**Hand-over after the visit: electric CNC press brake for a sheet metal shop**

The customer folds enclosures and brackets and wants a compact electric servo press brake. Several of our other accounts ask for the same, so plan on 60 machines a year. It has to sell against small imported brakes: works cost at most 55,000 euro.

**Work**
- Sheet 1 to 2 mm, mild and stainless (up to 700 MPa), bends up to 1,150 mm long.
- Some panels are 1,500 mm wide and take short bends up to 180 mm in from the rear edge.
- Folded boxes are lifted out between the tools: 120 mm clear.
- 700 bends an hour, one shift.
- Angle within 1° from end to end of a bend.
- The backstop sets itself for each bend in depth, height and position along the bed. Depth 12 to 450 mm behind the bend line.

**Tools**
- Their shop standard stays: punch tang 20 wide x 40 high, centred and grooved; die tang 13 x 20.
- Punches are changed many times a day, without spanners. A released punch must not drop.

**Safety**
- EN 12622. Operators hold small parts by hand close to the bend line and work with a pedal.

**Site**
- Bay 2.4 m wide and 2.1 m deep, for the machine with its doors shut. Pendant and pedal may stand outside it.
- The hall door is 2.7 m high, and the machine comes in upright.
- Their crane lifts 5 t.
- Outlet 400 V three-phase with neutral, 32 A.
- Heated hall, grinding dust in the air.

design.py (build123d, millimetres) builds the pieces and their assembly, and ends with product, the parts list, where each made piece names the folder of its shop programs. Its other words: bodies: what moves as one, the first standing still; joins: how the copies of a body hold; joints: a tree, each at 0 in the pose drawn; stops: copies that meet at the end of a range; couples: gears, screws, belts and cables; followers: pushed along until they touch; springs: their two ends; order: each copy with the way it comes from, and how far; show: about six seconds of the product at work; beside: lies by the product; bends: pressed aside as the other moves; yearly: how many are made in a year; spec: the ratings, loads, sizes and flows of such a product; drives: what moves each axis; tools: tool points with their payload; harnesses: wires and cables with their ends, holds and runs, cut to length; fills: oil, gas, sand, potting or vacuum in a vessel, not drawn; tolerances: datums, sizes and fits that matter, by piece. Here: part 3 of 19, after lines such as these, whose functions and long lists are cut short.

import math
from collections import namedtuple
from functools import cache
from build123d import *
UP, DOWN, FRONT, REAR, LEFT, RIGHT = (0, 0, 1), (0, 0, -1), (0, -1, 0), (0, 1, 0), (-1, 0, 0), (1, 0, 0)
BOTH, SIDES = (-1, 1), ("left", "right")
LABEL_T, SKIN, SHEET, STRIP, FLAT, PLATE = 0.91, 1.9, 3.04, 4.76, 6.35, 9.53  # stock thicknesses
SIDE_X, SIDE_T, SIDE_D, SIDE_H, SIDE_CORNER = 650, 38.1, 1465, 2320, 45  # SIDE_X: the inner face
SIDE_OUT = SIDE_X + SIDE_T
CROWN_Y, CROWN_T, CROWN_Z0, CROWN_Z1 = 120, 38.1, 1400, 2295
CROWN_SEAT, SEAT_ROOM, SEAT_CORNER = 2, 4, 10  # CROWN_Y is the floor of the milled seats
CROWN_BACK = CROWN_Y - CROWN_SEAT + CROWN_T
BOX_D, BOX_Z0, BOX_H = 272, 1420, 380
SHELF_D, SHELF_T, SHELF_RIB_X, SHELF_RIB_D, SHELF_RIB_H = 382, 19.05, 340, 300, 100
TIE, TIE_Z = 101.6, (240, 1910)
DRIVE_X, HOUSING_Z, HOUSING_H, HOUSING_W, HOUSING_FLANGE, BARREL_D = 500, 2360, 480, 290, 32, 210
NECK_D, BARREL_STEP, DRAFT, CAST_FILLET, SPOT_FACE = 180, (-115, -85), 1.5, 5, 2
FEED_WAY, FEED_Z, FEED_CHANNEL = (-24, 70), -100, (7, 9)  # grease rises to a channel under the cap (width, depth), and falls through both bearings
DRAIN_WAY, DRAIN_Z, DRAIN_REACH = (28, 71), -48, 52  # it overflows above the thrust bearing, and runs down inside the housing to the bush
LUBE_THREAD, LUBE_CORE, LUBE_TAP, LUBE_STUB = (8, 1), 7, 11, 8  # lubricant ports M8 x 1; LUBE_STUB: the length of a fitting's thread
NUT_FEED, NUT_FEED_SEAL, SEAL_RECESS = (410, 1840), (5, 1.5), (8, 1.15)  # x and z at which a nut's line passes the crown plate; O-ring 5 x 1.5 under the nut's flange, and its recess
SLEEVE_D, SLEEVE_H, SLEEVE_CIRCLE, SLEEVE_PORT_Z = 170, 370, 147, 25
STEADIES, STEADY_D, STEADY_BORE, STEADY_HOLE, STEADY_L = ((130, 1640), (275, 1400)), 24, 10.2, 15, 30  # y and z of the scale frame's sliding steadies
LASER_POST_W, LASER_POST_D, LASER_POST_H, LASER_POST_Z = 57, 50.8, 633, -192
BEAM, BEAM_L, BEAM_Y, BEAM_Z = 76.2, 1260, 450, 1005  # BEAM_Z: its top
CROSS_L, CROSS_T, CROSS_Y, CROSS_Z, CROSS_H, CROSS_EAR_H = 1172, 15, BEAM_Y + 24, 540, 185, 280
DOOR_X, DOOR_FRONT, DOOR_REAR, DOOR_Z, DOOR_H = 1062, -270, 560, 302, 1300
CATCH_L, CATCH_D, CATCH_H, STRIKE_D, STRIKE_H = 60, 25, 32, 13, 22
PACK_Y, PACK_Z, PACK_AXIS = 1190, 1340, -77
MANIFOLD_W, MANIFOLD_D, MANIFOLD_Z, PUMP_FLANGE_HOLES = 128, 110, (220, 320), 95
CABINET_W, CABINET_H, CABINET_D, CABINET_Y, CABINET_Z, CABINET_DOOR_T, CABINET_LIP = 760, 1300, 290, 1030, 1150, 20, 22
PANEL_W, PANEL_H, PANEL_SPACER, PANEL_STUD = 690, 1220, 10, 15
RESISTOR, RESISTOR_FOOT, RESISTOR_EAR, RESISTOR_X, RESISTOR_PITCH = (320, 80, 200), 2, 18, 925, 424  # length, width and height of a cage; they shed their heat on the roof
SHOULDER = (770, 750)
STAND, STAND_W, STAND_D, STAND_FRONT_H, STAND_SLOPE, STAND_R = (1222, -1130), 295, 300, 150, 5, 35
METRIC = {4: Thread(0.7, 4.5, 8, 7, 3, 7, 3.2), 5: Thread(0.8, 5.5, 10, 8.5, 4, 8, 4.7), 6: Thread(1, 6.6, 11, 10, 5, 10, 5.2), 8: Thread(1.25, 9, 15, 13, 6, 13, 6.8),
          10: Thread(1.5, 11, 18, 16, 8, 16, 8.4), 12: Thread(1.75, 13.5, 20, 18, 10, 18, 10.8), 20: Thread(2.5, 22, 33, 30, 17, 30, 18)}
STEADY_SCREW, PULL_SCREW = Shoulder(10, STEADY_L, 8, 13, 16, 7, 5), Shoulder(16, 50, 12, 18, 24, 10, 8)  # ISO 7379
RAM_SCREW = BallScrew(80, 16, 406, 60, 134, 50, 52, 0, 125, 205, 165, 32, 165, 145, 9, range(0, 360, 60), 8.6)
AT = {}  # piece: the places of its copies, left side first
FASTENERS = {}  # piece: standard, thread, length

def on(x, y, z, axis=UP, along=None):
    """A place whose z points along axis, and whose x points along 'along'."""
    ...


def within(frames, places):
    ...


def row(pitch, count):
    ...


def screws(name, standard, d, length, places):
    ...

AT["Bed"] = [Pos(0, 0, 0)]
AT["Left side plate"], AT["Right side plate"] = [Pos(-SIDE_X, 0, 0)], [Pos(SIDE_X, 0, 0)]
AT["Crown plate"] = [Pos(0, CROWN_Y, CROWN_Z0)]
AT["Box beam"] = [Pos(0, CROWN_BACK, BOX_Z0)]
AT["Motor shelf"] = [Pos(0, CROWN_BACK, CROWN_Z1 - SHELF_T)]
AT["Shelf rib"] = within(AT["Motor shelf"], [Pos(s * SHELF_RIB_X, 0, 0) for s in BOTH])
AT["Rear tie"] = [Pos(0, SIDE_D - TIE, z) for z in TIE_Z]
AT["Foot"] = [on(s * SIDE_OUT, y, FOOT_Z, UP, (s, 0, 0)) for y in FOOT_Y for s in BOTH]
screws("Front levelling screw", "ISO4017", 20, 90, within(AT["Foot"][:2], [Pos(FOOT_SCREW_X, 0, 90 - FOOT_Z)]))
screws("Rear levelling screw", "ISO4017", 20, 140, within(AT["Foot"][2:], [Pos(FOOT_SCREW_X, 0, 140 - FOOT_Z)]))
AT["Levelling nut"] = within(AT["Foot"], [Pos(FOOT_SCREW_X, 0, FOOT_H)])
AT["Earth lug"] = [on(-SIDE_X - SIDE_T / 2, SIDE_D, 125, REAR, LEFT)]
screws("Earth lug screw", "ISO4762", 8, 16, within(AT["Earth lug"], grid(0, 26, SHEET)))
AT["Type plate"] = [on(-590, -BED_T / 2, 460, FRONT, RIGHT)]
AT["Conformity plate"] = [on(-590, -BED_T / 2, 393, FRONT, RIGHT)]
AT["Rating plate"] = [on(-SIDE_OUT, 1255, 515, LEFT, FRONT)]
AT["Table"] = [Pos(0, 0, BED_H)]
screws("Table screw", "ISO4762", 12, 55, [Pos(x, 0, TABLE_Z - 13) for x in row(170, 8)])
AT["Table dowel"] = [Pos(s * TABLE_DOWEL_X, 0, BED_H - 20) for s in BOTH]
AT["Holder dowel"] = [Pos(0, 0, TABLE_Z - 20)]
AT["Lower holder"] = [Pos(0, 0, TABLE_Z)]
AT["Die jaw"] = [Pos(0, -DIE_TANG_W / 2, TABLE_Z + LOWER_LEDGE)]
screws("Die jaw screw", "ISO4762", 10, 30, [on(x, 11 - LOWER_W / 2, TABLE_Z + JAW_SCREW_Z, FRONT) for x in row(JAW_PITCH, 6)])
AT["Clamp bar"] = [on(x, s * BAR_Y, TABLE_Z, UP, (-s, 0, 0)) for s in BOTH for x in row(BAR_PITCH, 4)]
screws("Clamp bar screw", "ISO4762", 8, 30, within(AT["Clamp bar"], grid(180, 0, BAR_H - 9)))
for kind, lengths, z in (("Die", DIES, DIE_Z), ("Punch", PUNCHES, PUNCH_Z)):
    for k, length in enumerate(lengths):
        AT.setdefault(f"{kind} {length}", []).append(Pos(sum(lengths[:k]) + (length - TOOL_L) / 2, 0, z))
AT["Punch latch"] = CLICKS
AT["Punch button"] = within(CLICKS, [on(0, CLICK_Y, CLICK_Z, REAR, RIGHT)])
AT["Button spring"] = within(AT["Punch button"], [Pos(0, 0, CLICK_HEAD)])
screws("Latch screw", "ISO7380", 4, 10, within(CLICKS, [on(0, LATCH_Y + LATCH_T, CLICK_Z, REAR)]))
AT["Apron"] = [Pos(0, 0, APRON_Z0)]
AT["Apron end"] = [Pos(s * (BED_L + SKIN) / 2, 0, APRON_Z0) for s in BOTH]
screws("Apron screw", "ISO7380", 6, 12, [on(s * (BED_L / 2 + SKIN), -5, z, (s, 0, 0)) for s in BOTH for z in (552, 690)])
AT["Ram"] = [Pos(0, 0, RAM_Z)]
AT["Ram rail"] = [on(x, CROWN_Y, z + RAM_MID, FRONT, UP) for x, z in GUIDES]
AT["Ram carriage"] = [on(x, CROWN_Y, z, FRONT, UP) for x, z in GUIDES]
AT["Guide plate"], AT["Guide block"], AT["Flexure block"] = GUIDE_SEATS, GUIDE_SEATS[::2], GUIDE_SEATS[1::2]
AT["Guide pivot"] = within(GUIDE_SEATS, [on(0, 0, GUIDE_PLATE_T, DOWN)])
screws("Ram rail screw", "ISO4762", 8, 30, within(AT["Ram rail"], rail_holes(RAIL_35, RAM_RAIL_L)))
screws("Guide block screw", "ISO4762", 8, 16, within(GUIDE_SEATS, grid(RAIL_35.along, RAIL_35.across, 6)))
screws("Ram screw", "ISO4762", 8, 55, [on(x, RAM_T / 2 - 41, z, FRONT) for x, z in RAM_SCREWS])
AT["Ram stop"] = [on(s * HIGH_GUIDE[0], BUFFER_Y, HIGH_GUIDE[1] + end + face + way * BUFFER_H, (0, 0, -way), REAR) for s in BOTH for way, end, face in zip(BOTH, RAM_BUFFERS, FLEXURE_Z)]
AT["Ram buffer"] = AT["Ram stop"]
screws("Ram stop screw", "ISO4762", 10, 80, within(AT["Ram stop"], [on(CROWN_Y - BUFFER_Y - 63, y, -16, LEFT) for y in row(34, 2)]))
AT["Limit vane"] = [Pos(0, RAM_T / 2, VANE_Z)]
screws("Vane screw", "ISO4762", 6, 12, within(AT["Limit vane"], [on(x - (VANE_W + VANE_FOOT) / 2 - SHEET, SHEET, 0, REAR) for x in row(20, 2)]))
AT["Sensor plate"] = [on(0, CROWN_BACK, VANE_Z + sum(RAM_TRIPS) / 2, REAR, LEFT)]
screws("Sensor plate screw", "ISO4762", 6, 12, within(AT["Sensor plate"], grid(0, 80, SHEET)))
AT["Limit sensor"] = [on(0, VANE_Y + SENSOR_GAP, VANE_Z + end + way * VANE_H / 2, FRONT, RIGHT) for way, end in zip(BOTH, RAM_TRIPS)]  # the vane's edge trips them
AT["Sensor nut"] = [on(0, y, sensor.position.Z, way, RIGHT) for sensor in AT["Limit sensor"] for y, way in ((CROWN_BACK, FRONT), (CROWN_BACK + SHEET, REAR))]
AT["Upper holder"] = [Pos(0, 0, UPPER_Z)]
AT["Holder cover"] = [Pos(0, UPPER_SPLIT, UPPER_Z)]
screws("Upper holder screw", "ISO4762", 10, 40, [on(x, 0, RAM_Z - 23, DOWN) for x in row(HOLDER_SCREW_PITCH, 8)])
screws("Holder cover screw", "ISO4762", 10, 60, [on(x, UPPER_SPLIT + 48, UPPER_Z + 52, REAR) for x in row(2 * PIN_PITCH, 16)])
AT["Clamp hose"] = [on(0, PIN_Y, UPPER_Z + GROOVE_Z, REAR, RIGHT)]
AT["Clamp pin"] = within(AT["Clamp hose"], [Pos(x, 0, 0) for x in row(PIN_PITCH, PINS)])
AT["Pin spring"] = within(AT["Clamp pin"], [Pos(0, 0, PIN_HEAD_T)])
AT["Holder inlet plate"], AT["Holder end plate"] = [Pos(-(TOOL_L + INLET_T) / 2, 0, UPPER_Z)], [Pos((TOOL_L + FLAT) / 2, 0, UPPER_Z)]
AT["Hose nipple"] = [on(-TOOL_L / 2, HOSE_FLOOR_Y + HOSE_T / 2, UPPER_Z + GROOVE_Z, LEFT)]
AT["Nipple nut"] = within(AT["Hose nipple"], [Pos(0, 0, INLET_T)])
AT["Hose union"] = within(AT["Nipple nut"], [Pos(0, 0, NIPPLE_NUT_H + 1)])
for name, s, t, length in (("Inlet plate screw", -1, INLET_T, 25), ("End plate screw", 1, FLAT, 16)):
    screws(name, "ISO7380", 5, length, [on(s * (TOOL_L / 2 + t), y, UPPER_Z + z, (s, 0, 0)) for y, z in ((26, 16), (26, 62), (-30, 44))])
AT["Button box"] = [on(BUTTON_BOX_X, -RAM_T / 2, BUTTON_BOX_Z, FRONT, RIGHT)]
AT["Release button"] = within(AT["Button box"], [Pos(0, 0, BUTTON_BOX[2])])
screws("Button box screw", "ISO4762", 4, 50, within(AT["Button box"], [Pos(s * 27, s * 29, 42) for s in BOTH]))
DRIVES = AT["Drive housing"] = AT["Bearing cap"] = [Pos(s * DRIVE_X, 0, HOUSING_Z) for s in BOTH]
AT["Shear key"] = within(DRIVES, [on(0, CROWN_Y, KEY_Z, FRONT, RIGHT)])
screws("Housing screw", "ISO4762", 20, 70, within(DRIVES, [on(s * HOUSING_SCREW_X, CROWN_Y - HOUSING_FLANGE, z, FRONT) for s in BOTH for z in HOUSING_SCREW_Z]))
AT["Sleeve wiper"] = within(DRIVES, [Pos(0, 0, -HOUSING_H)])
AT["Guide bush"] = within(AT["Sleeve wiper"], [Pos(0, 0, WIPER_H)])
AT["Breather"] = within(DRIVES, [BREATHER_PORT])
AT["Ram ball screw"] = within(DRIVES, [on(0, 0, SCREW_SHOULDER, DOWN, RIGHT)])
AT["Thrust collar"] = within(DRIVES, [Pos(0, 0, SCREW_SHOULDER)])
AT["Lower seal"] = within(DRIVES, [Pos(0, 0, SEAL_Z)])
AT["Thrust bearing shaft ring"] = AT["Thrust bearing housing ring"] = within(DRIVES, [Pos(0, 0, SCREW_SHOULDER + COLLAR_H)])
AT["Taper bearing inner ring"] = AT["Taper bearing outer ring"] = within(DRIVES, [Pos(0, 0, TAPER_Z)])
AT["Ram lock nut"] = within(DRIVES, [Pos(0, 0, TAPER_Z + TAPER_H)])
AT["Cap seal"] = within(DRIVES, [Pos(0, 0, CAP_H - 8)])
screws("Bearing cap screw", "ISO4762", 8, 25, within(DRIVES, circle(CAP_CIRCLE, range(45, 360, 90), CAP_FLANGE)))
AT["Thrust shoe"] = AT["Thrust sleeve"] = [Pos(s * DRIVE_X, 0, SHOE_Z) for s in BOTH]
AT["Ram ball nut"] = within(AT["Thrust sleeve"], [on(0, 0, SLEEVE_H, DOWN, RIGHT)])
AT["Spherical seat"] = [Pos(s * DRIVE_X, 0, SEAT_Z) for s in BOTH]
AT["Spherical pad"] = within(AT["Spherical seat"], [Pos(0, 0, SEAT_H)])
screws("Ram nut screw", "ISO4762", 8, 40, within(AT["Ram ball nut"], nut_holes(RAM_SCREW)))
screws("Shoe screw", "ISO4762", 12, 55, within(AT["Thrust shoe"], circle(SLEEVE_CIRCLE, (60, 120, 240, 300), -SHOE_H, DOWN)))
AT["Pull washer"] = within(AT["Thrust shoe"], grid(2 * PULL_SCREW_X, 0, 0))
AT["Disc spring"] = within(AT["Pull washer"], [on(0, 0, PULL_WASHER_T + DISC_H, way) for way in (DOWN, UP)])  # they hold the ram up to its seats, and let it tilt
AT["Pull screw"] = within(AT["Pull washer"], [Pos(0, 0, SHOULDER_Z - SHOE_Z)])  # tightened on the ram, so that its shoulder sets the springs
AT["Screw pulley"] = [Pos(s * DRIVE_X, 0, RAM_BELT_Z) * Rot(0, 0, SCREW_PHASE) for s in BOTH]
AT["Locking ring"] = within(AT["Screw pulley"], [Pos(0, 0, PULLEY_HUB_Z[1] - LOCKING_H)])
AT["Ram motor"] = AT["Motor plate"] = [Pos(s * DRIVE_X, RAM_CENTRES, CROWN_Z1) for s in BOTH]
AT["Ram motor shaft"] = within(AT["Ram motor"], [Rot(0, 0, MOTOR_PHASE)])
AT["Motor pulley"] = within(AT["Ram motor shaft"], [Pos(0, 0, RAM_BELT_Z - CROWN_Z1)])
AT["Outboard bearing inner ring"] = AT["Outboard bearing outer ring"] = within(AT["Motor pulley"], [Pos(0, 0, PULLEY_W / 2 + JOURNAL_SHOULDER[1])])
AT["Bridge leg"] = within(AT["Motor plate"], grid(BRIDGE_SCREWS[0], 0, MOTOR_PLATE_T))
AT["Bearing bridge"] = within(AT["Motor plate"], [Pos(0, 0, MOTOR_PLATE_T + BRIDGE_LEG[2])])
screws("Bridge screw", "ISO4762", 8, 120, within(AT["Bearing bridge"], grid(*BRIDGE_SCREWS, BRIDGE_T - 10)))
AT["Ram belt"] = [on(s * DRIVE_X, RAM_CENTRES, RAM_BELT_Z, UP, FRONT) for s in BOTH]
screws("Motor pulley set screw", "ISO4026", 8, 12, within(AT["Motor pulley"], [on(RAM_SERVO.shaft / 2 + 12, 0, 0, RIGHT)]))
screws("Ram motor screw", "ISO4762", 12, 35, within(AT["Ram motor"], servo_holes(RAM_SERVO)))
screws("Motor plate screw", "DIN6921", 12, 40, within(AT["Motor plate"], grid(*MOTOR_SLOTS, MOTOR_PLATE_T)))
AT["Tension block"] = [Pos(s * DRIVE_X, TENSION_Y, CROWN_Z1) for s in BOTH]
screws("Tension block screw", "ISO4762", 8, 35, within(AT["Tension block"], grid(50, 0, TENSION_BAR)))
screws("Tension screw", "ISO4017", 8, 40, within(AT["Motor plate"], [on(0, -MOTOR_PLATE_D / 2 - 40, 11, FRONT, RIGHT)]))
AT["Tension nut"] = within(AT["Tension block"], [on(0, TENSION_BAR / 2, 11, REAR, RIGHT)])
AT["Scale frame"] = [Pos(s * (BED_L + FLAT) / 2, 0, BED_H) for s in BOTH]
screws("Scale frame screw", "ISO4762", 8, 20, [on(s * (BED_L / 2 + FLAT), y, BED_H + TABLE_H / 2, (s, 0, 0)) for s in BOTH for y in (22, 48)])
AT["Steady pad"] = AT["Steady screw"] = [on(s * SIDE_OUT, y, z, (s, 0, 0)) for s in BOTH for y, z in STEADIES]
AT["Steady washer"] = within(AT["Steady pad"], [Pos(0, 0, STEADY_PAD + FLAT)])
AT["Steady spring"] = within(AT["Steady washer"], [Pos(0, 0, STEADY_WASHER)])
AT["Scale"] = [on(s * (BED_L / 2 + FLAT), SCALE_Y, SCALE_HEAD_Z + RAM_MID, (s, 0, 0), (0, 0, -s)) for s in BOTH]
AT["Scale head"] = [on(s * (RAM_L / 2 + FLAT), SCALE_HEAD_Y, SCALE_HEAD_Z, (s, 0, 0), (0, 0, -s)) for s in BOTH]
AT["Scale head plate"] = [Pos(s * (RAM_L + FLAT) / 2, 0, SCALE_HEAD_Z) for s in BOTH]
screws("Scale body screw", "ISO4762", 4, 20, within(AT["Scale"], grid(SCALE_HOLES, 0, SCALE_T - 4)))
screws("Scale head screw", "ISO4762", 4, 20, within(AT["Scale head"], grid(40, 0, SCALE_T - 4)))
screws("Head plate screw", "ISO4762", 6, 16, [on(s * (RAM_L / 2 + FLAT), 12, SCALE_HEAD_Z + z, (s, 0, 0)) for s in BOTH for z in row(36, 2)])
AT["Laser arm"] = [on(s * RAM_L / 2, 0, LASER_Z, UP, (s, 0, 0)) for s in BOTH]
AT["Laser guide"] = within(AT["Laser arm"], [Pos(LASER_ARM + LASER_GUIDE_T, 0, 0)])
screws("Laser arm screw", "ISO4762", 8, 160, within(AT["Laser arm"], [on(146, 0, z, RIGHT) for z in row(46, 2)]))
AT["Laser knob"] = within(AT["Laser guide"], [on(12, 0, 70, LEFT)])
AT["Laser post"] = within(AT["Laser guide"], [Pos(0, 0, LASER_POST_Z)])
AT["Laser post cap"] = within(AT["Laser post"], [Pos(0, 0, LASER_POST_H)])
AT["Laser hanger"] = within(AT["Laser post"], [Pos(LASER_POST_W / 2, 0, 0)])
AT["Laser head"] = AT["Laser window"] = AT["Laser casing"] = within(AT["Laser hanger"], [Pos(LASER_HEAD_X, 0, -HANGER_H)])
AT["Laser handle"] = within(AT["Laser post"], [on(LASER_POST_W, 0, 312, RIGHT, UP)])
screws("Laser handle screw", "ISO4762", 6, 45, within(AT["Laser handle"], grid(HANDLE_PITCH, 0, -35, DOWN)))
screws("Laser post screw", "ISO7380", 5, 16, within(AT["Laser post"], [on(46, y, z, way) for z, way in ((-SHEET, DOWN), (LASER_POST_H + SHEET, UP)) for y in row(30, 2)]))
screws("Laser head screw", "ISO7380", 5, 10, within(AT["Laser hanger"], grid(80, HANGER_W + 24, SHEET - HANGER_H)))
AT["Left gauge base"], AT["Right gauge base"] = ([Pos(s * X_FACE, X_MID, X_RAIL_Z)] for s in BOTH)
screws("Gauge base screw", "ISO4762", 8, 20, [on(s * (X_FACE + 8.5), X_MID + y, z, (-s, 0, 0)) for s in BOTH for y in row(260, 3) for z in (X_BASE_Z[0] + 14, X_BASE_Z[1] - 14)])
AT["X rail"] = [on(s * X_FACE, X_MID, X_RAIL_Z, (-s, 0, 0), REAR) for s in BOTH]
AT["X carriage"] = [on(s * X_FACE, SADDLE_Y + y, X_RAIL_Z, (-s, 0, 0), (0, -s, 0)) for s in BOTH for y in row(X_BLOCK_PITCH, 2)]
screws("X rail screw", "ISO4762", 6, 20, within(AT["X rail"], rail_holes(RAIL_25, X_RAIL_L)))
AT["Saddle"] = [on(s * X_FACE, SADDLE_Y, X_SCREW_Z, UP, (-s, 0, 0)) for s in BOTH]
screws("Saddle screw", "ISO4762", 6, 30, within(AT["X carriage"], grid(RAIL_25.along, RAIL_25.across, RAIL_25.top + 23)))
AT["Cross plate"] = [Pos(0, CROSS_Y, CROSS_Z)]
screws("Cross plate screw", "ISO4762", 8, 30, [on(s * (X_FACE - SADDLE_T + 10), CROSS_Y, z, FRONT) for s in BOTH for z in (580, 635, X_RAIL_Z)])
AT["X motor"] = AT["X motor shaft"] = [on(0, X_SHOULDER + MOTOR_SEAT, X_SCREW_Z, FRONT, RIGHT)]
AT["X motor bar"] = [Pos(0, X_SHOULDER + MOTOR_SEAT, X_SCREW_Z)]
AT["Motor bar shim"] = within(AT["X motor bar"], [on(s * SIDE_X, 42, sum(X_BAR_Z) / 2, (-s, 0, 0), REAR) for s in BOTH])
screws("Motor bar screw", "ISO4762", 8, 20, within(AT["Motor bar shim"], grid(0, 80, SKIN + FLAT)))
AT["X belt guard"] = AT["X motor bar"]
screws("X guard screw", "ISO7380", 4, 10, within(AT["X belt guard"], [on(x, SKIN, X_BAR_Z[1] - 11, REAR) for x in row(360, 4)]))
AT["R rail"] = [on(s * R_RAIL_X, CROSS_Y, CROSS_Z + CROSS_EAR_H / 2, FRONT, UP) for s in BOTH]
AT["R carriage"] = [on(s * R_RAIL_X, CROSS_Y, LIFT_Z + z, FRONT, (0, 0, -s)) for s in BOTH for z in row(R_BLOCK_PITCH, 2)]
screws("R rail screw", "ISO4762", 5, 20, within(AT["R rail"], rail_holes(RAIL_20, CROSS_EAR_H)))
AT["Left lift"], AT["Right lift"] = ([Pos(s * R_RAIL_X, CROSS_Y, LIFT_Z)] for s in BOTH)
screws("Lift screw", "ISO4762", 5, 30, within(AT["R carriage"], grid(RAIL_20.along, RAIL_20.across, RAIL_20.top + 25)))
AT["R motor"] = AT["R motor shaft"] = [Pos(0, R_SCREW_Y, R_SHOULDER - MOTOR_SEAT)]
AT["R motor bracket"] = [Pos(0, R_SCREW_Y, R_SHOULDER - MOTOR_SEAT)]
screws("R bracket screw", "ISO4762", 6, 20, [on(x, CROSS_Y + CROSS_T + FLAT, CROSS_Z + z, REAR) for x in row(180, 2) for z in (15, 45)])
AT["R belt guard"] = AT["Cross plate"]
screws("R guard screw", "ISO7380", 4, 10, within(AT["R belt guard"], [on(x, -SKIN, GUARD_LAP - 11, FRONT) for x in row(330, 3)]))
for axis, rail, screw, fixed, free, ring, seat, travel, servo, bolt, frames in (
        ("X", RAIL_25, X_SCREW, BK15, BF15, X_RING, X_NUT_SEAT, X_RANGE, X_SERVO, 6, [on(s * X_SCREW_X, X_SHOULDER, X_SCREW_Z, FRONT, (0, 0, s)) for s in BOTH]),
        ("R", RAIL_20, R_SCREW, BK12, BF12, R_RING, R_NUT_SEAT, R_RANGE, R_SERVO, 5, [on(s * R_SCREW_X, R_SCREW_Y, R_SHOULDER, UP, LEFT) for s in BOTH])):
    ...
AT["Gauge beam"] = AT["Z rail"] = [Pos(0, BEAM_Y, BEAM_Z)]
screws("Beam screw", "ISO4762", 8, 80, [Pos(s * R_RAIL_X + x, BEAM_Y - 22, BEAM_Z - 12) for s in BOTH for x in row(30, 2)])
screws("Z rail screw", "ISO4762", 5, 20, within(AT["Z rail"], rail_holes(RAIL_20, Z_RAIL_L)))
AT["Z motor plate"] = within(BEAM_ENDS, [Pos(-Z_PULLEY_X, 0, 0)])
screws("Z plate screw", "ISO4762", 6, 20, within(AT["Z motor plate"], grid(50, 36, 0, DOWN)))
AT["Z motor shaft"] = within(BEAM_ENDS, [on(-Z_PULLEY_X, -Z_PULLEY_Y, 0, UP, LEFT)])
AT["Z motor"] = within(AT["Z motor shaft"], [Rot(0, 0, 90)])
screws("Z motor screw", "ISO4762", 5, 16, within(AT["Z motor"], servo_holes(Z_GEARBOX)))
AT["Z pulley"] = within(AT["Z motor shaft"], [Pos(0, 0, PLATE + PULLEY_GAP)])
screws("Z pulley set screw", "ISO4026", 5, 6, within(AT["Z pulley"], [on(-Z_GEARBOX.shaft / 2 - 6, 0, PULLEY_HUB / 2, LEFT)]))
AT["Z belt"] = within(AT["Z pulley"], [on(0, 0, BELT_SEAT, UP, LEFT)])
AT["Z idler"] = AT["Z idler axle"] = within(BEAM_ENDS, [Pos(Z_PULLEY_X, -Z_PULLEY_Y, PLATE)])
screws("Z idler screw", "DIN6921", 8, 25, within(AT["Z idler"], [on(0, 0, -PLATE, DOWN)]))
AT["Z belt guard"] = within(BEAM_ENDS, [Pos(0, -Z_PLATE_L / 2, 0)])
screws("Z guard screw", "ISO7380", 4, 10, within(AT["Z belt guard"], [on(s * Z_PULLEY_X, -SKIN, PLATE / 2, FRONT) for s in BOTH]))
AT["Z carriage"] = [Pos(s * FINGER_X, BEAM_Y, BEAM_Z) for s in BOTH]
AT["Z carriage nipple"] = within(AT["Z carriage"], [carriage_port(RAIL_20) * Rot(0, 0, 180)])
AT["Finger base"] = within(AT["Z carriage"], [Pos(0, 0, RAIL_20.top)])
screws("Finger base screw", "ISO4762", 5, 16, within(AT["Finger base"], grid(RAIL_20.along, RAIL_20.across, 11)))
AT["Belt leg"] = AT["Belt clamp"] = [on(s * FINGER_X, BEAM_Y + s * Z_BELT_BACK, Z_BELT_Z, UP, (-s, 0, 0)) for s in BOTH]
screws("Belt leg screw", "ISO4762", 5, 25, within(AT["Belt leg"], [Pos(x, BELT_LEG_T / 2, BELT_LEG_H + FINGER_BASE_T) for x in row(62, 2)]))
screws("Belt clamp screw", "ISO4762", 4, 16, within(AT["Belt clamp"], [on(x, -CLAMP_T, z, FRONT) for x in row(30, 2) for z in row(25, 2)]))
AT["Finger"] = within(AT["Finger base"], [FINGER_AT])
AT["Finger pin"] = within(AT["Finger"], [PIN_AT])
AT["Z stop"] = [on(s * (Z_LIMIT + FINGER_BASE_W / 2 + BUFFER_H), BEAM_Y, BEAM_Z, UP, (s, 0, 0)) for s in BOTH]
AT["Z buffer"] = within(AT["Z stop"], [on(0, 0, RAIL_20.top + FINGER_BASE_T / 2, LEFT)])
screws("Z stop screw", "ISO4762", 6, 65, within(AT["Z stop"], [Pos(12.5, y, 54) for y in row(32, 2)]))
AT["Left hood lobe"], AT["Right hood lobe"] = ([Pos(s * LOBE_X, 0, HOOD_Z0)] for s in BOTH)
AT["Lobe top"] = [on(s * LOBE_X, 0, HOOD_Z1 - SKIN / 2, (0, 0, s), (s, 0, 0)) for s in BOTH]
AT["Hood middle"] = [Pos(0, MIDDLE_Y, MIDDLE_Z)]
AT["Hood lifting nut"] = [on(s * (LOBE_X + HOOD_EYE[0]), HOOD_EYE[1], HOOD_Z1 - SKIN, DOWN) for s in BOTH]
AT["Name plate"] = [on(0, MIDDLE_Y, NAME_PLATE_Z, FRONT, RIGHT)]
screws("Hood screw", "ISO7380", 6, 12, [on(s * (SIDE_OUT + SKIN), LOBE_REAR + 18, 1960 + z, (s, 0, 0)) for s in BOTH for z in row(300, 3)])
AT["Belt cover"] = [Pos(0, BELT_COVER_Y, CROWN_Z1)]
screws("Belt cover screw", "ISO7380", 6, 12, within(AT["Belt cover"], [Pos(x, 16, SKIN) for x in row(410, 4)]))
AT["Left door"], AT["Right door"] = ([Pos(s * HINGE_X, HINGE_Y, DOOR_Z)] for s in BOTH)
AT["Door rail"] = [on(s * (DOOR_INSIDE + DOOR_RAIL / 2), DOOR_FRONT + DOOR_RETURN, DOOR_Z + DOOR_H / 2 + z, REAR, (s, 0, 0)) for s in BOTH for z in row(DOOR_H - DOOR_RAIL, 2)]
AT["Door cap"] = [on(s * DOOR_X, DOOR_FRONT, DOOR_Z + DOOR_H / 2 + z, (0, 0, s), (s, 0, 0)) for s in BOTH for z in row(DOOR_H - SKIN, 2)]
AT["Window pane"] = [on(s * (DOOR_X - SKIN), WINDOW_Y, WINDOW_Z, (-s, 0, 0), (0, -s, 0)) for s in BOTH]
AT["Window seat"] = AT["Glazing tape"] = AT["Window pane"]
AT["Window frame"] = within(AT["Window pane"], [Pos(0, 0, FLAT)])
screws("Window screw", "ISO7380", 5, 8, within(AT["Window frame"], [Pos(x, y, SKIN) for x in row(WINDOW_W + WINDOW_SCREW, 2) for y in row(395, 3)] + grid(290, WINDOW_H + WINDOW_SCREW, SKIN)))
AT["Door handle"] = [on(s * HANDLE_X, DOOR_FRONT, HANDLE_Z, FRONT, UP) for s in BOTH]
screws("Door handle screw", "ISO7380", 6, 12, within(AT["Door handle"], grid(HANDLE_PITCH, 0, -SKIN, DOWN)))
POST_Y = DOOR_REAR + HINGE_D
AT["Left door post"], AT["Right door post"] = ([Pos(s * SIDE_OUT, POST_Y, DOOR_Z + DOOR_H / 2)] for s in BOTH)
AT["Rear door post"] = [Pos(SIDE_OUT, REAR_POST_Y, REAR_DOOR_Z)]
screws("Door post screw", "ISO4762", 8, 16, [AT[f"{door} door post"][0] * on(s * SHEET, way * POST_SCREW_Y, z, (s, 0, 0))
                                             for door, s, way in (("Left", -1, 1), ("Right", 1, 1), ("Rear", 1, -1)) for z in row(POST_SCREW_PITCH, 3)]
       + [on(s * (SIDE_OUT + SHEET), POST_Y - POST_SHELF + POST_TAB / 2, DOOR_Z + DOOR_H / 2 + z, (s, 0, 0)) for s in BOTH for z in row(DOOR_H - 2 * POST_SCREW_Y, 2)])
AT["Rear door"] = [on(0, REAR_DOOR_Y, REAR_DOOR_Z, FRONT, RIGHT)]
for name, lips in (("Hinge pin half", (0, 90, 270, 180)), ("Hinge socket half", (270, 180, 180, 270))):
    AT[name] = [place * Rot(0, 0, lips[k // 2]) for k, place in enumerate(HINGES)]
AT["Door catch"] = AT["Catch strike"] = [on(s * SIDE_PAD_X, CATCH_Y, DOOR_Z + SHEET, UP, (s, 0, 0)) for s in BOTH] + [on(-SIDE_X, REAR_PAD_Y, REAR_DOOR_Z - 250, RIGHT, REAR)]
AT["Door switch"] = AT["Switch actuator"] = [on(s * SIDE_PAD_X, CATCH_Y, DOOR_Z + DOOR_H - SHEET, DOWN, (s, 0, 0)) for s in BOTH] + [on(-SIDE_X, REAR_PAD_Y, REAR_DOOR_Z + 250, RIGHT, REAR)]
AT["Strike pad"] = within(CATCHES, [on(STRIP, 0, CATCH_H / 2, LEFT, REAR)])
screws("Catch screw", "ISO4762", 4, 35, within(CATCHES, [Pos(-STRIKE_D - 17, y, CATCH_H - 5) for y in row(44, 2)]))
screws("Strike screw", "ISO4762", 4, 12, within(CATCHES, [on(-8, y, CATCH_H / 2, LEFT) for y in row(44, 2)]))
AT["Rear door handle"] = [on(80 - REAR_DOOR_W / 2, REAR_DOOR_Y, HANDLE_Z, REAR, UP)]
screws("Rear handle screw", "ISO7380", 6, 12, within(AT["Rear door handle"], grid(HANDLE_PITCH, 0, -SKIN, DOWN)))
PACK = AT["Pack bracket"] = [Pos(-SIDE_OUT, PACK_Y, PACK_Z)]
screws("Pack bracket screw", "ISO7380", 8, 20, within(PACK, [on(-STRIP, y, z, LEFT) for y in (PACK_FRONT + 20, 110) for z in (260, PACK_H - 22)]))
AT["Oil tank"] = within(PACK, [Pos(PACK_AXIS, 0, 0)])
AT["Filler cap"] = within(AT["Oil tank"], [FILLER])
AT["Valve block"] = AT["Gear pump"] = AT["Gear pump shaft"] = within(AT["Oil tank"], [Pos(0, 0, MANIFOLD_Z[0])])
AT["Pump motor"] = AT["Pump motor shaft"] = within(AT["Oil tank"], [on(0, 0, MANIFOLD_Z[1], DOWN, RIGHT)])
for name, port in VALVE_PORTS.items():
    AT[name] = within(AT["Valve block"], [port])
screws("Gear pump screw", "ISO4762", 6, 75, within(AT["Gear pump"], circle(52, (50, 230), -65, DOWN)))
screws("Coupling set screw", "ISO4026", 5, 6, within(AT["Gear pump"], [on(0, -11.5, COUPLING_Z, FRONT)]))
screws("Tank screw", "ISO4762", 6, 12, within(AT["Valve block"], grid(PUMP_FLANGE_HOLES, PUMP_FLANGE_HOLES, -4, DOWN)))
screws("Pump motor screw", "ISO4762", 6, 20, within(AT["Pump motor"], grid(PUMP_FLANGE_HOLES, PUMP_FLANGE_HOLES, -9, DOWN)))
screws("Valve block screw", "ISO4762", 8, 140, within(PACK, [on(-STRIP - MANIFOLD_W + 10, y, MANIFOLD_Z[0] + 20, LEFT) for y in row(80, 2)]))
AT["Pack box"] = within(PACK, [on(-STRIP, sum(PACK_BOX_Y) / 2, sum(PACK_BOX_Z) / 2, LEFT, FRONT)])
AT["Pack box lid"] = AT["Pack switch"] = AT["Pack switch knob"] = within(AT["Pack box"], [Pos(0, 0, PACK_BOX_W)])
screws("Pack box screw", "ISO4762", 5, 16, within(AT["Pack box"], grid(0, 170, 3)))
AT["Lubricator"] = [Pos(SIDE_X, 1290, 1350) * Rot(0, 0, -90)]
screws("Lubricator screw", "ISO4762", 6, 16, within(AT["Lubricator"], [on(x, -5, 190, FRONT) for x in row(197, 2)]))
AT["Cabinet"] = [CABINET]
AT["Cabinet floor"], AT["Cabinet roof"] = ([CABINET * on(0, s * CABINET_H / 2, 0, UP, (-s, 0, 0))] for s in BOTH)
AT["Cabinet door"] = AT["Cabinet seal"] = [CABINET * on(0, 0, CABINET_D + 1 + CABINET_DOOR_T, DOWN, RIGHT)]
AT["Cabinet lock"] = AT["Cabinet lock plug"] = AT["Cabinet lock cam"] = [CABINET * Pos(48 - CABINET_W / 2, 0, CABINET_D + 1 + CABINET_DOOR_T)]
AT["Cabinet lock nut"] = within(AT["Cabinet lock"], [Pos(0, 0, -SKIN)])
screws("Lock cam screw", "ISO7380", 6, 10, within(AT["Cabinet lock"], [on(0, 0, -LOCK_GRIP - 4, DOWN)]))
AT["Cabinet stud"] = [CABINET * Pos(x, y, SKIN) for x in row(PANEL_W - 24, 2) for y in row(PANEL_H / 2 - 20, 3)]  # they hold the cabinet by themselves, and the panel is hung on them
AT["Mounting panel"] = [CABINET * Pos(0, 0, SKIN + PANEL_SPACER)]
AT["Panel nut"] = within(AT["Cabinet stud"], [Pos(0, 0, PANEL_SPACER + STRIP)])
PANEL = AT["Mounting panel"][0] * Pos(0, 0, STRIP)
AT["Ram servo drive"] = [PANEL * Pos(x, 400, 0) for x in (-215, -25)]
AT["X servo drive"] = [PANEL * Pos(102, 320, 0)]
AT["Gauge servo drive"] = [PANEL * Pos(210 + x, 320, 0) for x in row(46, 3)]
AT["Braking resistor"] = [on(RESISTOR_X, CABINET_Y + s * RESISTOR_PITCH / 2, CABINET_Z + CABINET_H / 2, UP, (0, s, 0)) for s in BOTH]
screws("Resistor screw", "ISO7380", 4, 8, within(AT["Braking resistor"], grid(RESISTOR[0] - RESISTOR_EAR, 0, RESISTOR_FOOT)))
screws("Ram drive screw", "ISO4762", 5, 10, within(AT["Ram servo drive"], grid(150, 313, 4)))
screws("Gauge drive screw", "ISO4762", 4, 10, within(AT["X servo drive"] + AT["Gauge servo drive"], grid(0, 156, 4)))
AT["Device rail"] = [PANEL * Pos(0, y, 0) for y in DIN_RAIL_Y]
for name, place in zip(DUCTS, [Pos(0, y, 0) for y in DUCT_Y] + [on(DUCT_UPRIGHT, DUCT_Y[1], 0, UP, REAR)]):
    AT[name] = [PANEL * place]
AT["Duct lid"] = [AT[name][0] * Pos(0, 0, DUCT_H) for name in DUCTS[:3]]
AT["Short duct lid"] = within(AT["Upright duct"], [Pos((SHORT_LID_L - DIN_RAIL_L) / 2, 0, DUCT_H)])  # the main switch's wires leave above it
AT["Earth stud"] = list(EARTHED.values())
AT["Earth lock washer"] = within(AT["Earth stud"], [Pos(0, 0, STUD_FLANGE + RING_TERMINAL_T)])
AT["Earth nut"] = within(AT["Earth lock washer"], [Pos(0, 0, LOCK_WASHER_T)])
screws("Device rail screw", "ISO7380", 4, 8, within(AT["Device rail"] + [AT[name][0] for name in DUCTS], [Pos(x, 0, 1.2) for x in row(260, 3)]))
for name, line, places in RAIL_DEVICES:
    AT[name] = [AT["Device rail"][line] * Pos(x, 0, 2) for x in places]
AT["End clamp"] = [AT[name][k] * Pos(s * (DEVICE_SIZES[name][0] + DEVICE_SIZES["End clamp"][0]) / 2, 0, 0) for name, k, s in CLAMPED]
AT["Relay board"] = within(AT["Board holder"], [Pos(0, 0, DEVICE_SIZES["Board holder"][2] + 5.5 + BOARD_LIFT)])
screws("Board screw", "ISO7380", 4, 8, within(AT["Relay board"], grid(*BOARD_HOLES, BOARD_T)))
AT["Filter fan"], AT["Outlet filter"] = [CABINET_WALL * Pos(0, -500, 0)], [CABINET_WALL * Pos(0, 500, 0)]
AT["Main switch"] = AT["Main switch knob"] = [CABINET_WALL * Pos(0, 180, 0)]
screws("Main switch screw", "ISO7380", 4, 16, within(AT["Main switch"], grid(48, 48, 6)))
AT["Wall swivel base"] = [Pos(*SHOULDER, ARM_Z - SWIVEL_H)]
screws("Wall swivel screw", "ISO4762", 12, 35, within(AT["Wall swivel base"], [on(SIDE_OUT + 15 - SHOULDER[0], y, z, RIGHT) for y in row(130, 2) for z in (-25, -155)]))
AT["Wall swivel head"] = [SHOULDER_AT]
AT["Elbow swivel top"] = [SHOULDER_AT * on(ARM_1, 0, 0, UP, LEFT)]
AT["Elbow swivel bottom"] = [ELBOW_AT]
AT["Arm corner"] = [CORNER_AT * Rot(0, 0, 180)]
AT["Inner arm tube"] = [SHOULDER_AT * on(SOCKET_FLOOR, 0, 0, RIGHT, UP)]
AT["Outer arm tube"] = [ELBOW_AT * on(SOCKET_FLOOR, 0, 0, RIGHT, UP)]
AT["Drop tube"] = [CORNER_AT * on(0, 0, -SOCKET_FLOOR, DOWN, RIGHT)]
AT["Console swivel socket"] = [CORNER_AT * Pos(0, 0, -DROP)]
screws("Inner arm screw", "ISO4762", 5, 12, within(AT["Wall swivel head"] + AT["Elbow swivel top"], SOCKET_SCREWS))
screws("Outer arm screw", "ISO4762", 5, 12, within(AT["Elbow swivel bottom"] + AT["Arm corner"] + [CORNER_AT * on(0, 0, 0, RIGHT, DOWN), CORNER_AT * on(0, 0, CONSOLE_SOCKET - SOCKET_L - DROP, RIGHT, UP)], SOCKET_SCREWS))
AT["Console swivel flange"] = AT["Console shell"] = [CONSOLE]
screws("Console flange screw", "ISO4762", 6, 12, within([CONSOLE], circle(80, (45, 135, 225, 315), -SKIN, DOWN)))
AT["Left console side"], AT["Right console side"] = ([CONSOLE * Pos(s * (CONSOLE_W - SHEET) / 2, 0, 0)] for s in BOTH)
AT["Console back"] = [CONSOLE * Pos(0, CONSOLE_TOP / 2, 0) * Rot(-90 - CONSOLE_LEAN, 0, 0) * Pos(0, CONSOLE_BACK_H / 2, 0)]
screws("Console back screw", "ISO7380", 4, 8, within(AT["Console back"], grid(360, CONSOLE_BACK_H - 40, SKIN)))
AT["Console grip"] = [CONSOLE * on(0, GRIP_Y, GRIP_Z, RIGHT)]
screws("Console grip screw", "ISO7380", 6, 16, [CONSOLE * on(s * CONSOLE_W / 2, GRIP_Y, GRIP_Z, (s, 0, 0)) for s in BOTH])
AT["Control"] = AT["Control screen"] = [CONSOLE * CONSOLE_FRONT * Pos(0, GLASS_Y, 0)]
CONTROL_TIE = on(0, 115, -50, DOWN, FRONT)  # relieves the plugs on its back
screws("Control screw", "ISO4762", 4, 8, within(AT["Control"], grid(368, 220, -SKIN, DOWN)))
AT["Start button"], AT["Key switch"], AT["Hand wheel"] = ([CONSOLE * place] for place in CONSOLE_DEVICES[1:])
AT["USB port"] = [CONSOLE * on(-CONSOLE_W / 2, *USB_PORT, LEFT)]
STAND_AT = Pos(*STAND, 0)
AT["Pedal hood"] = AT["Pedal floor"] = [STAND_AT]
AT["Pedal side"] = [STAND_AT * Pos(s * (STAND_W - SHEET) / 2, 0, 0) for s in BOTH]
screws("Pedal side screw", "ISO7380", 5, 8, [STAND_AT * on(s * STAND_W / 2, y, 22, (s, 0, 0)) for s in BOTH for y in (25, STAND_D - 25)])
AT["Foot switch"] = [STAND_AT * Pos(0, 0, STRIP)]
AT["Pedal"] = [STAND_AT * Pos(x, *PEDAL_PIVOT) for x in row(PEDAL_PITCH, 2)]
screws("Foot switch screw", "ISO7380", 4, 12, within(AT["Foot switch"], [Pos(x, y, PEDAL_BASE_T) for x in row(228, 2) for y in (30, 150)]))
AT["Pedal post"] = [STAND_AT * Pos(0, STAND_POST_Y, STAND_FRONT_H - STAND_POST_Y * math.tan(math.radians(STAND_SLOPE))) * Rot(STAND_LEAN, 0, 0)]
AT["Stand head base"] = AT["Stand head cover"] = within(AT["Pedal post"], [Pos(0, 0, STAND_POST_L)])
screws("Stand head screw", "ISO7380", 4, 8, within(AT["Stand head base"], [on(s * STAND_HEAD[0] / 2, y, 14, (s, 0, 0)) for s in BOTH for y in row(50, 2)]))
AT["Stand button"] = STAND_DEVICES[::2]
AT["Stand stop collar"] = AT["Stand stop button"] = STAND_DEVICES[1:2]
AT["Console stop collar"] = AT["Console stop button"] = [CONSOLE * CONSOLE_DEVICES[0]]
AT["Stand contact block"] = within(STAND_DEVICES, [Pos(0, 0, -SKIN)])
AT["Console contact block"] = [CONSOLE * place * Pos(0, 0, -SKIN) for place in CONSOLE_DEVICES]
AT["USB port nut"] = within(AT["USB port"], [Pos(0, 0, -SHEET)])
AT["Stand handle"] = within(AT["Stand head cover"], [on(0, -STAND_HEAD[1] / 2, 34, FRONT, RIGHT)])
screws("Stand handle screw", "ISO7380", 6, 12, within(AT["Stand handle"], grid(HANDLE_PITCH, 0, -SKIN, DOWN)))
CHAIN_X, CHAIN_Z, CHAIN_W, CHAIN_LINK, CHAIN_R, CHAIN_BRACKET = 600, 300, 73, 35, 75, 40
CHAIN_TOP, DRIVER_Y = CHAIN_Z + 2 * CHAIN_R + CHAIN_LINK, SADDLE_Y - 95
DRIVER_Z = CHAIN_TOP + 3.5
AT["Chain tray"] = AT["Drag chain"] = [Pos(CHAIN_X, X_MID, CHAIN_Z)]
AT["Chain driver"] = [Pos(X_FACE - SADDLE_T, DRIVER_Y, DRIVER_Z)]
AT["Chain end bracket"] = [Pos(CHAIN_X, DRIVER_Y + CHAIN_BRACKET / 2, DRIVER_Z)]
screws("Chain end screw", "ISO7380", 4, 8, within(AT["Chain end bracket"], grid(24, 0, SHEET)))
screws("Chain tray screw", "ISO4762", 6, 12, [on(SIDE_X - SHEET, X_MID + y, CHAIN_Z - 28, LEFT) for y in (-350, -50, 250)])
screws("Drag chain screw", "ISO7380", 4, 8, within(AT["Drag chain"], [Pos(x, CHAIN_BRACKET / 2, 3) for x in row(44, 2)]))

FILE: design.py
screws("Chain driver screw", "ISO4762", 6, 12, within(AT["Chain driver"], [on(-SHEET, y, 90, LEFT) for y in (40, 80)]))
BOX_BACK, CABINET_FLOOR, CABINET_ROOF = CROWN_BACK + BOX_D, CABINET_Z - CABINET_H / 2, CABINET_Z + CABINET_H / 2

TIES = {  # the copy that carries a tie mount, and the mount's place, with x along the cable
    **{f"head {k}": ("Right side plate-1", on(SIDE_OUT, 470, z, RIGHT, UP)) for k, z in enumerate((600, 980, 1360))},
    **{f"{side} loops": (f"{side.title()} side plate-1", on(s * SIDE_OUT, 380, 1520, (s, 0, 0), FRONT)) for s, side in zip(BOTH, SIDES)},
    **{f"box {k}": ("Box beam-1", on(x, BOX_BACK, 1540, REAR, LEFT)) for k, x in enumerate((420, 0, -420))},
    **{f"{side} laser": (f"Laser post-{k + 1}", AT["Laser post"][k] * on(LASER_POST_W, 0, 95, RIGHT, UP)) for k, side in enumerate(SIDES)},
    "hose 0": ("Left side plate-1", on(-SIDE_OUT, 760, 660, LEFT, FRONT)), "hose 1": ("Left side plate-1", on(-SIDE_OUT, 430, 820, LEFT, UP)),
    "button 0": ("Left side plate-1", on(-SIDE_OUT, 850, 980, LEFT, FRONT)), "button 1": ("Left side plate-1", on(-SIDE_OUT, 510, 1120, LEFT, UP)),
    "button 2": ("Laser arm-1", AT["Laser arm"][0] * on(105, 0, -38.1, DOWN, REAR)),
    **{f"shelf {k}": ("Motor shelf-1", on(x, 515, CROWN_Z1 - SHELF_T, DOWN, LEFT)) for k, x in enumerate((300, -80))},
    **{f"gauge {k}": ("Right side plate-1", on(SIDE_X, 1150, z, LEFT, DOWN)) for k, z in enumerate((1800, 1380, 940, 500))},
    "X motor": ("X motor bar-1", AT["X motor bar"][0] * on(330, 0, 35, REAR, LEFT)),
    "chain 0": ("Chain tray-1", AT["Chain tray"][0] * on(0, CHAIN_BRACKET + 20, 0, UP, FRONT)), "chain 1": ("Chain driver-1", on(CHAIN_X, DRIVER_Y + CHAIN_BRACKET + 20, DRIVER_Z, DOWN, FRONT)),
    "cross": ("Cross plate-1", on(250, CROSS_Y + CROSS_T, 640, REAR, LEFT)),
    "Z1": ("Gauge beam-1", on(-300, BEAM_Y - 20, BEAM_Z - BEAM, DOWN, LEFT)), "Z2": ("Gauge beam-1", on(280, BEAM_Y + 25, BEAM_Z - BEAM, DOWN, RIGHT)),
    **{f"rear {k}": ("Right side plate-1", on(SIDE_X, 1420, z, LEFT, UP)) for k, z in enumerate((620, 975, 1325, 1680))},
    **{f"rear {k + 4}": ("Rear tie-2", on(x, SIDE_D - TIE, TIE_Z[1] - TIE / 2, DOWN, LEFT)) for k, x in enumerate((420, 0, -420))},
    "rear door tie": ("Left side plate-1", on(-SIDE_X, 1430, 1560, RIGHT, DOWN)),
    "lube 0": ("Right side plate-1", on(SIDE_X, 1250, 1900, LEFT, UP)), **{f"lube {k + 1}": ("Right side plate-1", on(SIDE_X, y, 2130, LEFT, FRONT)) for k, y in enumerate((1000, 500))},
    **{f"lube {k + 3}": ("Crown plate-1", on(x, CROWN_BACK, 2120, REAR, LEFT)) for k, x in enumerate((200, -200))},
    **{f"pendant {k}": ("Mounting panel-1", PANEL * on(-312, y, 0, UP, FRONT)) for k, y in enumerate((200, -380))},
    "limits": ("Box beam-1", on(-130, BOX_BACK, 1740, REAR, UP)), "console": ("Control-1", AT["Control"][0] * CONTROL_TIE),
}
AT["Tie mount"] = [place for _, place in TIES.values()]
screws("Tie mount screw", "ISO7380", 4, 8, within(AT["Tie mount"], [Pos(0, 0, 2)]))
GLAND_BORE = {12: 4.8, 20: 9, 25: 15, 32: 21}
GLANDS = {  # wall, its thickness (0: tapped), thread, place
    "head": ("Cabinet floor", SKIN, 32, on(900, 850, CABINET_FLOOR, DOWN)), "pedal": ("Cabinet floor", SKIN, 20, on(780, 970, CABINET_FLOOR, DOWN)),
    "rear": ("Cabinet floor", SKIN, 25, on(780, 1100, CABINET_FLOOR, DOWN)), "mains": ("Cabinet floor", SKIN, 25, on(860, 1230, CABINET_FLOOR, DOWN)),
    "pendant": ("Cabinet roof", SKIN, 25, on(SHOULDER[0], 710, CABINET_ROOF)),
    **{f"Y{2 - k}": ("Cabinet roof", SKIN, 25, on(820, drive.position.Y, CABINET_ROOF)) for k, drive in enumerate(AT["Ram servo drive"])},
    **{axis: ("Cabinet roof", SKIN, 20, on(820, drive.position.Y, CABINET_ROOF)) for axis, drive in zip(("X", "R", "Z1", "Z2"), AT["X servo drive"] + AT["Gauge servo drive"])},
    "Y1 plate": ("Right side plate", 0, 25, on(SIDE_OUT, 960, 2020, RIGHT)), "Y2 plate": ("Right side plate", 0, 25, on(SIDE_OUT, 815, 2020, RIGHT)),
    **{f"resistor {n}": ("Cabinet roof", SKIN, 20, on(RESISTOR_X, CABINET_Y + y, CABINET_ROOF)) for n, y in enumerate(row(44, 2), 1)},
    "earth": ("Cabinet floor", SKIN, 12, on(745, 1200, CABINET_FLOOR, DOWN)),
    "stand": ("Pedal hood", SHEET, 20, STAND_AT * on(0, STAND_D, 45, REAR)),
}
for wall, thick, thread, place in GLANDS.values():
    AT.setdefault(f"Cable gland M{thread}", []).append(place)
    if thick:
        AT.setdefault(f"Gland nut M{thread}", []).append(place * Pos(0, 0, -thick))
GROMMET_HOLE = {"Large grommet": (32, SHEET), "Small grommet": (18, SHEET), "Hose grommet": (32, STRIP), "Cable grommet": (18, STRIP)}  # diameter and wall
GROMMETS = (("Large grommet", "Left door post", on(-735, POST_Y, 660, REAR)), ("Large grommet", "Right door post", on(770, POST_Y, 390, REAR)),
            ("Small grommet", "Left door post", on(-730, POST_Y, 1010, REAR)), ("Small grommet", "Left door post", on(-800, 505, DOOR_Z + DOOR_H - SHEET)),
            ("Hose grommet", "Pack bracket", on(-798, 1392, PACK_Z, DOWN)), ("Cable grommet", "Pack bracket", on(-725, 1392, PACK_Z, DOWN)))
for name, _, place in GROMMETS:
    AT.setdefault(name, []).append(place)
FEED_PORT, DRAIN_PORT = on(FEED_WAY[0], CROWN_Y, FEED_Z, REAR), on(DRAIN_WAY[0], CROWN_Y - HOUSING_FLANGE - SPOT_FACE, DRAIN_Z, REAR)
AT["Bearing nozzle"], AT["Drain plug"] = within(DRIVES, [FEED_PORT]), within(DRIVES, [DRAIN_PORT])
SLEEVE_PORT, SLEEVE_WAY = on(0, SLEEVE_D / 2, SLEEVE_PORT_Z, REAR, DOWN), Pos(0, RAM_SCREW.circle / 2, SLEEVE_H)
AT["Nut nozzle"] = [on(s * NUT_FEED[0], CROWN_BACK, NUT_FEED[1], REAR) for s in BOTH]  # from here grease goes through a hose loop and up the sleeve's wall into the ball nut
AT["Crown elbow"] = [on(s * NUT_FEED[0], CROWN_Y - CROWN_SEAT, NUT_FEED[1], FRONT, DOWN) for s in BOTH]
AT["Sleeve elbow"] = within(AT["Thrust sleeve"], [SLEEVE_PORT])
AT["Nut feed seal"] = within(AT["Thrust sleeve"], [SLEEVE_WAY * Pos(0, 0, -SEAL_RECESS[1] / 2)])
LINER_D, LINER_THREAD, LINER_L = 20, 12, SIDE_T + STRIP + 3  # through side plate, pack bracket and box
WALL_BUSH_D, WALL_BUSH_L = 50, 40  # line the side plates where the bundles pass
AT["Cable liner"] = [on(-SIDE_X, y, z, RIGHT) for y, z in ((1381, 1790), (310, 1838))]
AT["Wall bush"] = [on(s * SIDE_X, y, z, (-s, 0, 0)) for s, y, z in ((-1, 520, 1540), (1, 520, 1540), (1, 1150, 2020), (1, 1330, 400))]
FITTING_HOLES = [  # piece, diameter, length, place
    *(("Crown plate", LUBE_THREAD[0], -LUBE_TAP, place) for place in AT["Nut nozzle"] + AT["Crown elbow"]), *(("Crown plate", LUBE_CORE, -CROWN_T, place) for place in AT["Nut nozzle"]),
    *(("Crown plate", 18, CROWN_T, place) for place in AT["Bearing nozzle"]),
    *(("Ram", d, -length, place) for place in AT["Pull screw"] for d, length in ((PULL_SCREW.thread, 22), (10.2, 26))),  # M12
    *((wall, thread + 0.4 * bool(thick), -(thick or SIDE_T), place) for wall, thick, thread, place in GLANDS.values()), *((wall, *GROMMET_HOLE[name], place) for name, wall, place in GROMMETS),
    *((f"{SIDES[place.position.X > 0].title()} side plate", WALL_BUSH_D, -SIDE_T, place) for place in AT["Wall bush"]),
    *(("Left side plate", LINER_D, -SIDE_T, place) for place in AT["Cable liner"]), *((piece, LINER_D, -LINER_L, AT["Cable liner"][0]) for piece in ("Pack bracket", "Pack box")),
    *(("Crown plate", 40, CROWN_T, nut) for nut in AT["Sensor nut"][::2]),
    *((f"{SIDES[place.position.X > 0].title()} side plate", d, -length, place) for place in AT["Steady screw"] + AT["Cabinet stud"] for d, length in ((8, 18), (6.8, 21))),  # M8
    *((piece, METRIC[8].clear, -PANEL_SPACER - STRIP - SKIN, place) for piece in ("Cabinet", "Mounting panel") for place in AT["Panel nut"]),
    *(("Scale frame", STEADY_HOLE, STEADY_L, place) for place in AT["Steady screw"][:2]),
]
OIL_OUTLET, OIL_INLET = on(30, MANIFOLD_D / 2, 40, REAR), AT["Hose union"][0]
AT["Hose adaptor"] = [AT["Valve block"][0] * OIL_OUTLET]

# Clinch nuts take the screws in thin sheet
CLINCHED = {  # piece: its thickness, and the places on it under the screws
    **{f"{side.title()} door post": (SHEET, within(AT["Catch screw"][4 * k:4 * k + 4], [Pos(0, 0, 5 - CATCH_H)])) for k, side in enumerate(SIDES)},
    "Cabinet roof": (SKIN, within(AT["Resistor screw"], [Pos(0, 0, -RESISTOR_FOOT)])), "Console shell": (SKIN, within(AT["Console back screw"], [Pos(0, 0, -SKIN)])),
    "Stand head base": (SKIN, within(AT["Stand head screw"], [Pos(0, 0, -SKIN)])),
    "Chain tray": (SHEET, within(AT["Drag chain screw"], [Pos(0, 0, -3)]) + [TIES["chain 0"][1]]), "Chain driver": (SHEET, [TIES["chain 1"][1]]),
}
for piece, (thick, places) in CLINCHED.items():
    AT[f"{piece} nut"] = within(places, [on(0, 0, -thick, DOWN)])

# Bought parts that serve in several places; their copies are numbered through these uses in turn
USES = {
    "Gauge nipple": "X carriage nipple, R carriage nipple, Z carriage nipple, X nut nipple, R nut nipple",
    "Gauge idler": "X idler, R idler, Z idler",
    "Gauge idler axle": "X idler axle, R idler axle, Z idler axle",
    "Long idler screw": "X long idler screw, R long idler screw",
    "Short idler screw": "X short idler screw, R short idler screw, Z idler screw",
    "Gauge pulley set screw": "X pulley set screw, X motor set screw, R pulley set screw, R motor set screw, Z pulley set screw",
    "Support screw": "X support screw, R support screw",
    "Arm socket screw": "Inner arm screw, Outer arm screw",
    "Scale screw": "Scale body screw, Scale head screw",
    "Short button screw": "Console back screw, Stand head screw, Drag chain screw, Resistor screw, Chain end screw, Device rail screw, Board screw",
    "Button screw M4x10": "X guard screw, R guard screw, Z guard screw, Latch screw",
    "Button screw M6x12": "Door handle screw, Rear handle screw, Stand handle screw, Apron screw, Hood screw, Belt cover screw",
    "Cap screw M5x16": "Z motor screw, Finger base screw",
    "Cap screw M5x20": "R rail screw, Z rail screw, R nut screw",
    "Cap screw M6x12": "Chain tray screw, Chain driver screw, Vane screw, Sensor plate screw, Console flange screw, Tank screw",
    "Cap screw M6x20": "X rail screw, X nut screw, R bracket screw, Z plate screw, Pump motor screw",
    "Cap screw M8x20": "Scale frame screw, Gauge base screw, Motor bar screw",
    "Cap screw M8x30": "Ram rail screw, Clamp bar screw, Cross plate screw",
    "Cap screw M12x35": "Ram motor screw, Wall swivel screw",
    "Grease elbow": "Crown elbow, Sleeve elbow",
    "Clamp spring": "Pin spring, Steady spring",
    "Clinch nut": ", ".join(f"{piece} nut" for piece in CLINCHED),
}
FIRST_COPY = {}  # use: its piece, and the count of that piece's copies before it
for piece, uses in USES.items():
    for use in uses.split(", "):
        FIRST_COPY[use] = piece, len(AT.setdefault(piece, []))
        AT[piece] += AT[use]
        if use in FASTENERS:
            FASTENERS[piece] = FASTENERS[use]


# ================================================================ features
LOW, HIGH = (Align.CENTER, Align.CENTER, Align.MIN), (Align.CENTER, Align.CENTER, Align.MAX)
CUT = Mode.SUBTRACT


def block(x0, x1, y0, y1, z0, z1, mode=Mode.ADD):
    with Locations(((x0 + x1) / 2, (y0 + y1) / 2, (z0 + z1) / 2)):
        Box(abs(x1 - x0), abs(y1 - y0), abs(z1 - z0), mode=mode)


def rod(d, z0, z1, mode=Mode.ADD, at=(Pos(),)):
    """A cylinder or bore along the z of each place."""
    with Locations(*[place * Pos(0, 0, z0) for place in at]):
        Cylinder(d / 2, z1 - z0, align=LOW, mode=mode)


def outline(*points):
    """A sketch through corners (u, v) or (u, v, radius)."""
    with BuildSketch() as sketch:
        Polygon(*[p[:2] for p in points], align=None)
        for u, v, radius in (p for p in points if len(p) == 3):
            fillet(sketch.vertices().sort_by_distance((u, v, 0))[0], radius)
    return sketch.sketch


def both_halves(*points):
    """The corners of an outline from those of its right half."""
    return [*points, *[(-p[0], *p[1:]) for p in points[::-1] if p[0]]]


def symmetric(*points):
    return outline(*both_halves(*points))


def oblong(w, h, radius, u=0, v=0):
    with BuildSketch() as sketch:
        with Locations((u, v)):
            RectangleRounded(w, h, radius)
    return sketch.sketch


def hexagon(flats):
    with BuildSketch() as sketch:
        RegularPolygon(flats / 2, 6, major_radius=False)
    return sketch.sketch


def prism(axis, sketch, start, end, mode=Mode.ADD):
    """Extrudes a sketch along an axis; the sketch's u and v are y, z for X; x, z for Y; x, y for Z."""
    start, end = sorted((start, end))
    plane = {"X": Plane.YZ.offset(start), "Y": Plane.XZ.offset(-end), "Z": Plane.XY.offset(start)}[axis]
    extrude(plane * sketch, amount=end - start, dir=plane.z_dir, mode=mode)


def turned(*points, mode=Mode.ADD):
    """Revolves an outline (radius, z) about Z."""
    revolve(Plane.XZ * outline(*points), axis=Axis.Z, mode=mode)


def fold_faces(points, t, radius):
    """Both faces of a sheet that is folded along a line of points, the metal to its left, with their bend radii."""
    ways = [(Vector(*b) - Vector(*a)).normalized() for a, b in zip(points, points[1:])]
    near, far = [], []
    for point, a, b in zip(points, ways[:1] + ways, ways + ways[-1:]):
        shift, turn = Vector(-a.Y - b.Y, a.X + b.X) * t / (1 + a.dot(b)), a.cross(b).Z
        radii = ((), ()) if abs(turn) < 1e-9 else ((radius + t,), (radius,))[::1 if turn > 0 else -1]
        near.append((*point, *radii[0]))
        far.append((point[0] + shift.X, point[1] + shift.Y, *radii[1]))
    return near, far


def folded(points, t, radius=None):
    """The section of a folded sheet; the inside radius is one thickness unless given."""
    near, far = fold_faces(points, t, radius or t)
    return outline(*near, *far[::-1])


def tray(w, h, depth, t):
    """A sheet on z = 0 with four flanges folded up and relieved corners."""
    bend = 2 * t + 0.5
    prism("Y", folded([(-w / 2, depth), (-w / 2, 0), (w / 2, 0), (w / 2, depth)], t), bend - h / 2, h / 2 - bend)
    prism("X", folded([(-h / 2, depth), (-h / 2, 0), (h / 2, 0), (h / 2, depth)], t), bend - w / 2, w / 2 - bend)
    for s in BOTH:  # the flanges reach on into the corners
        block(s * w / 2, s * (w / 2 - t), t + 0.3 - h / 2, h / 2 - t - 0.3, bend, depth)
        block(t + 0.3 - w / 2, w / 2 - t - 0.3, s * h / 2, s * (h / 2 - t), bend, depth)


def tube(w, h, wall, radius, z0, z1):
    prism("Z", oblong(w, h, radius), z0, z1)
    prism("Z", oblong(w - 2 * wall, h - 2 * wall, radius - wall), z0, z1, CUT)


def screw_places(part, piece, name):
    """The places of the screws of one set that enter a piece, in the piece's own coordinates."""
    box, found = part.bounding_box(optimal=False), []
    for place in within([home.inverse() for home in AT[piece]], AT[name]):
        ends = zip(place.position, (place * Pos(0, 0, -FASTENERS[name][2])).position, box.min, box.max)
        if all(min(a, b) < high and max(a, b) > low for a, b, low, high in ends) and all((place.position - other.position).length > 0.5 for other in found):
            found.append(place)
    return found
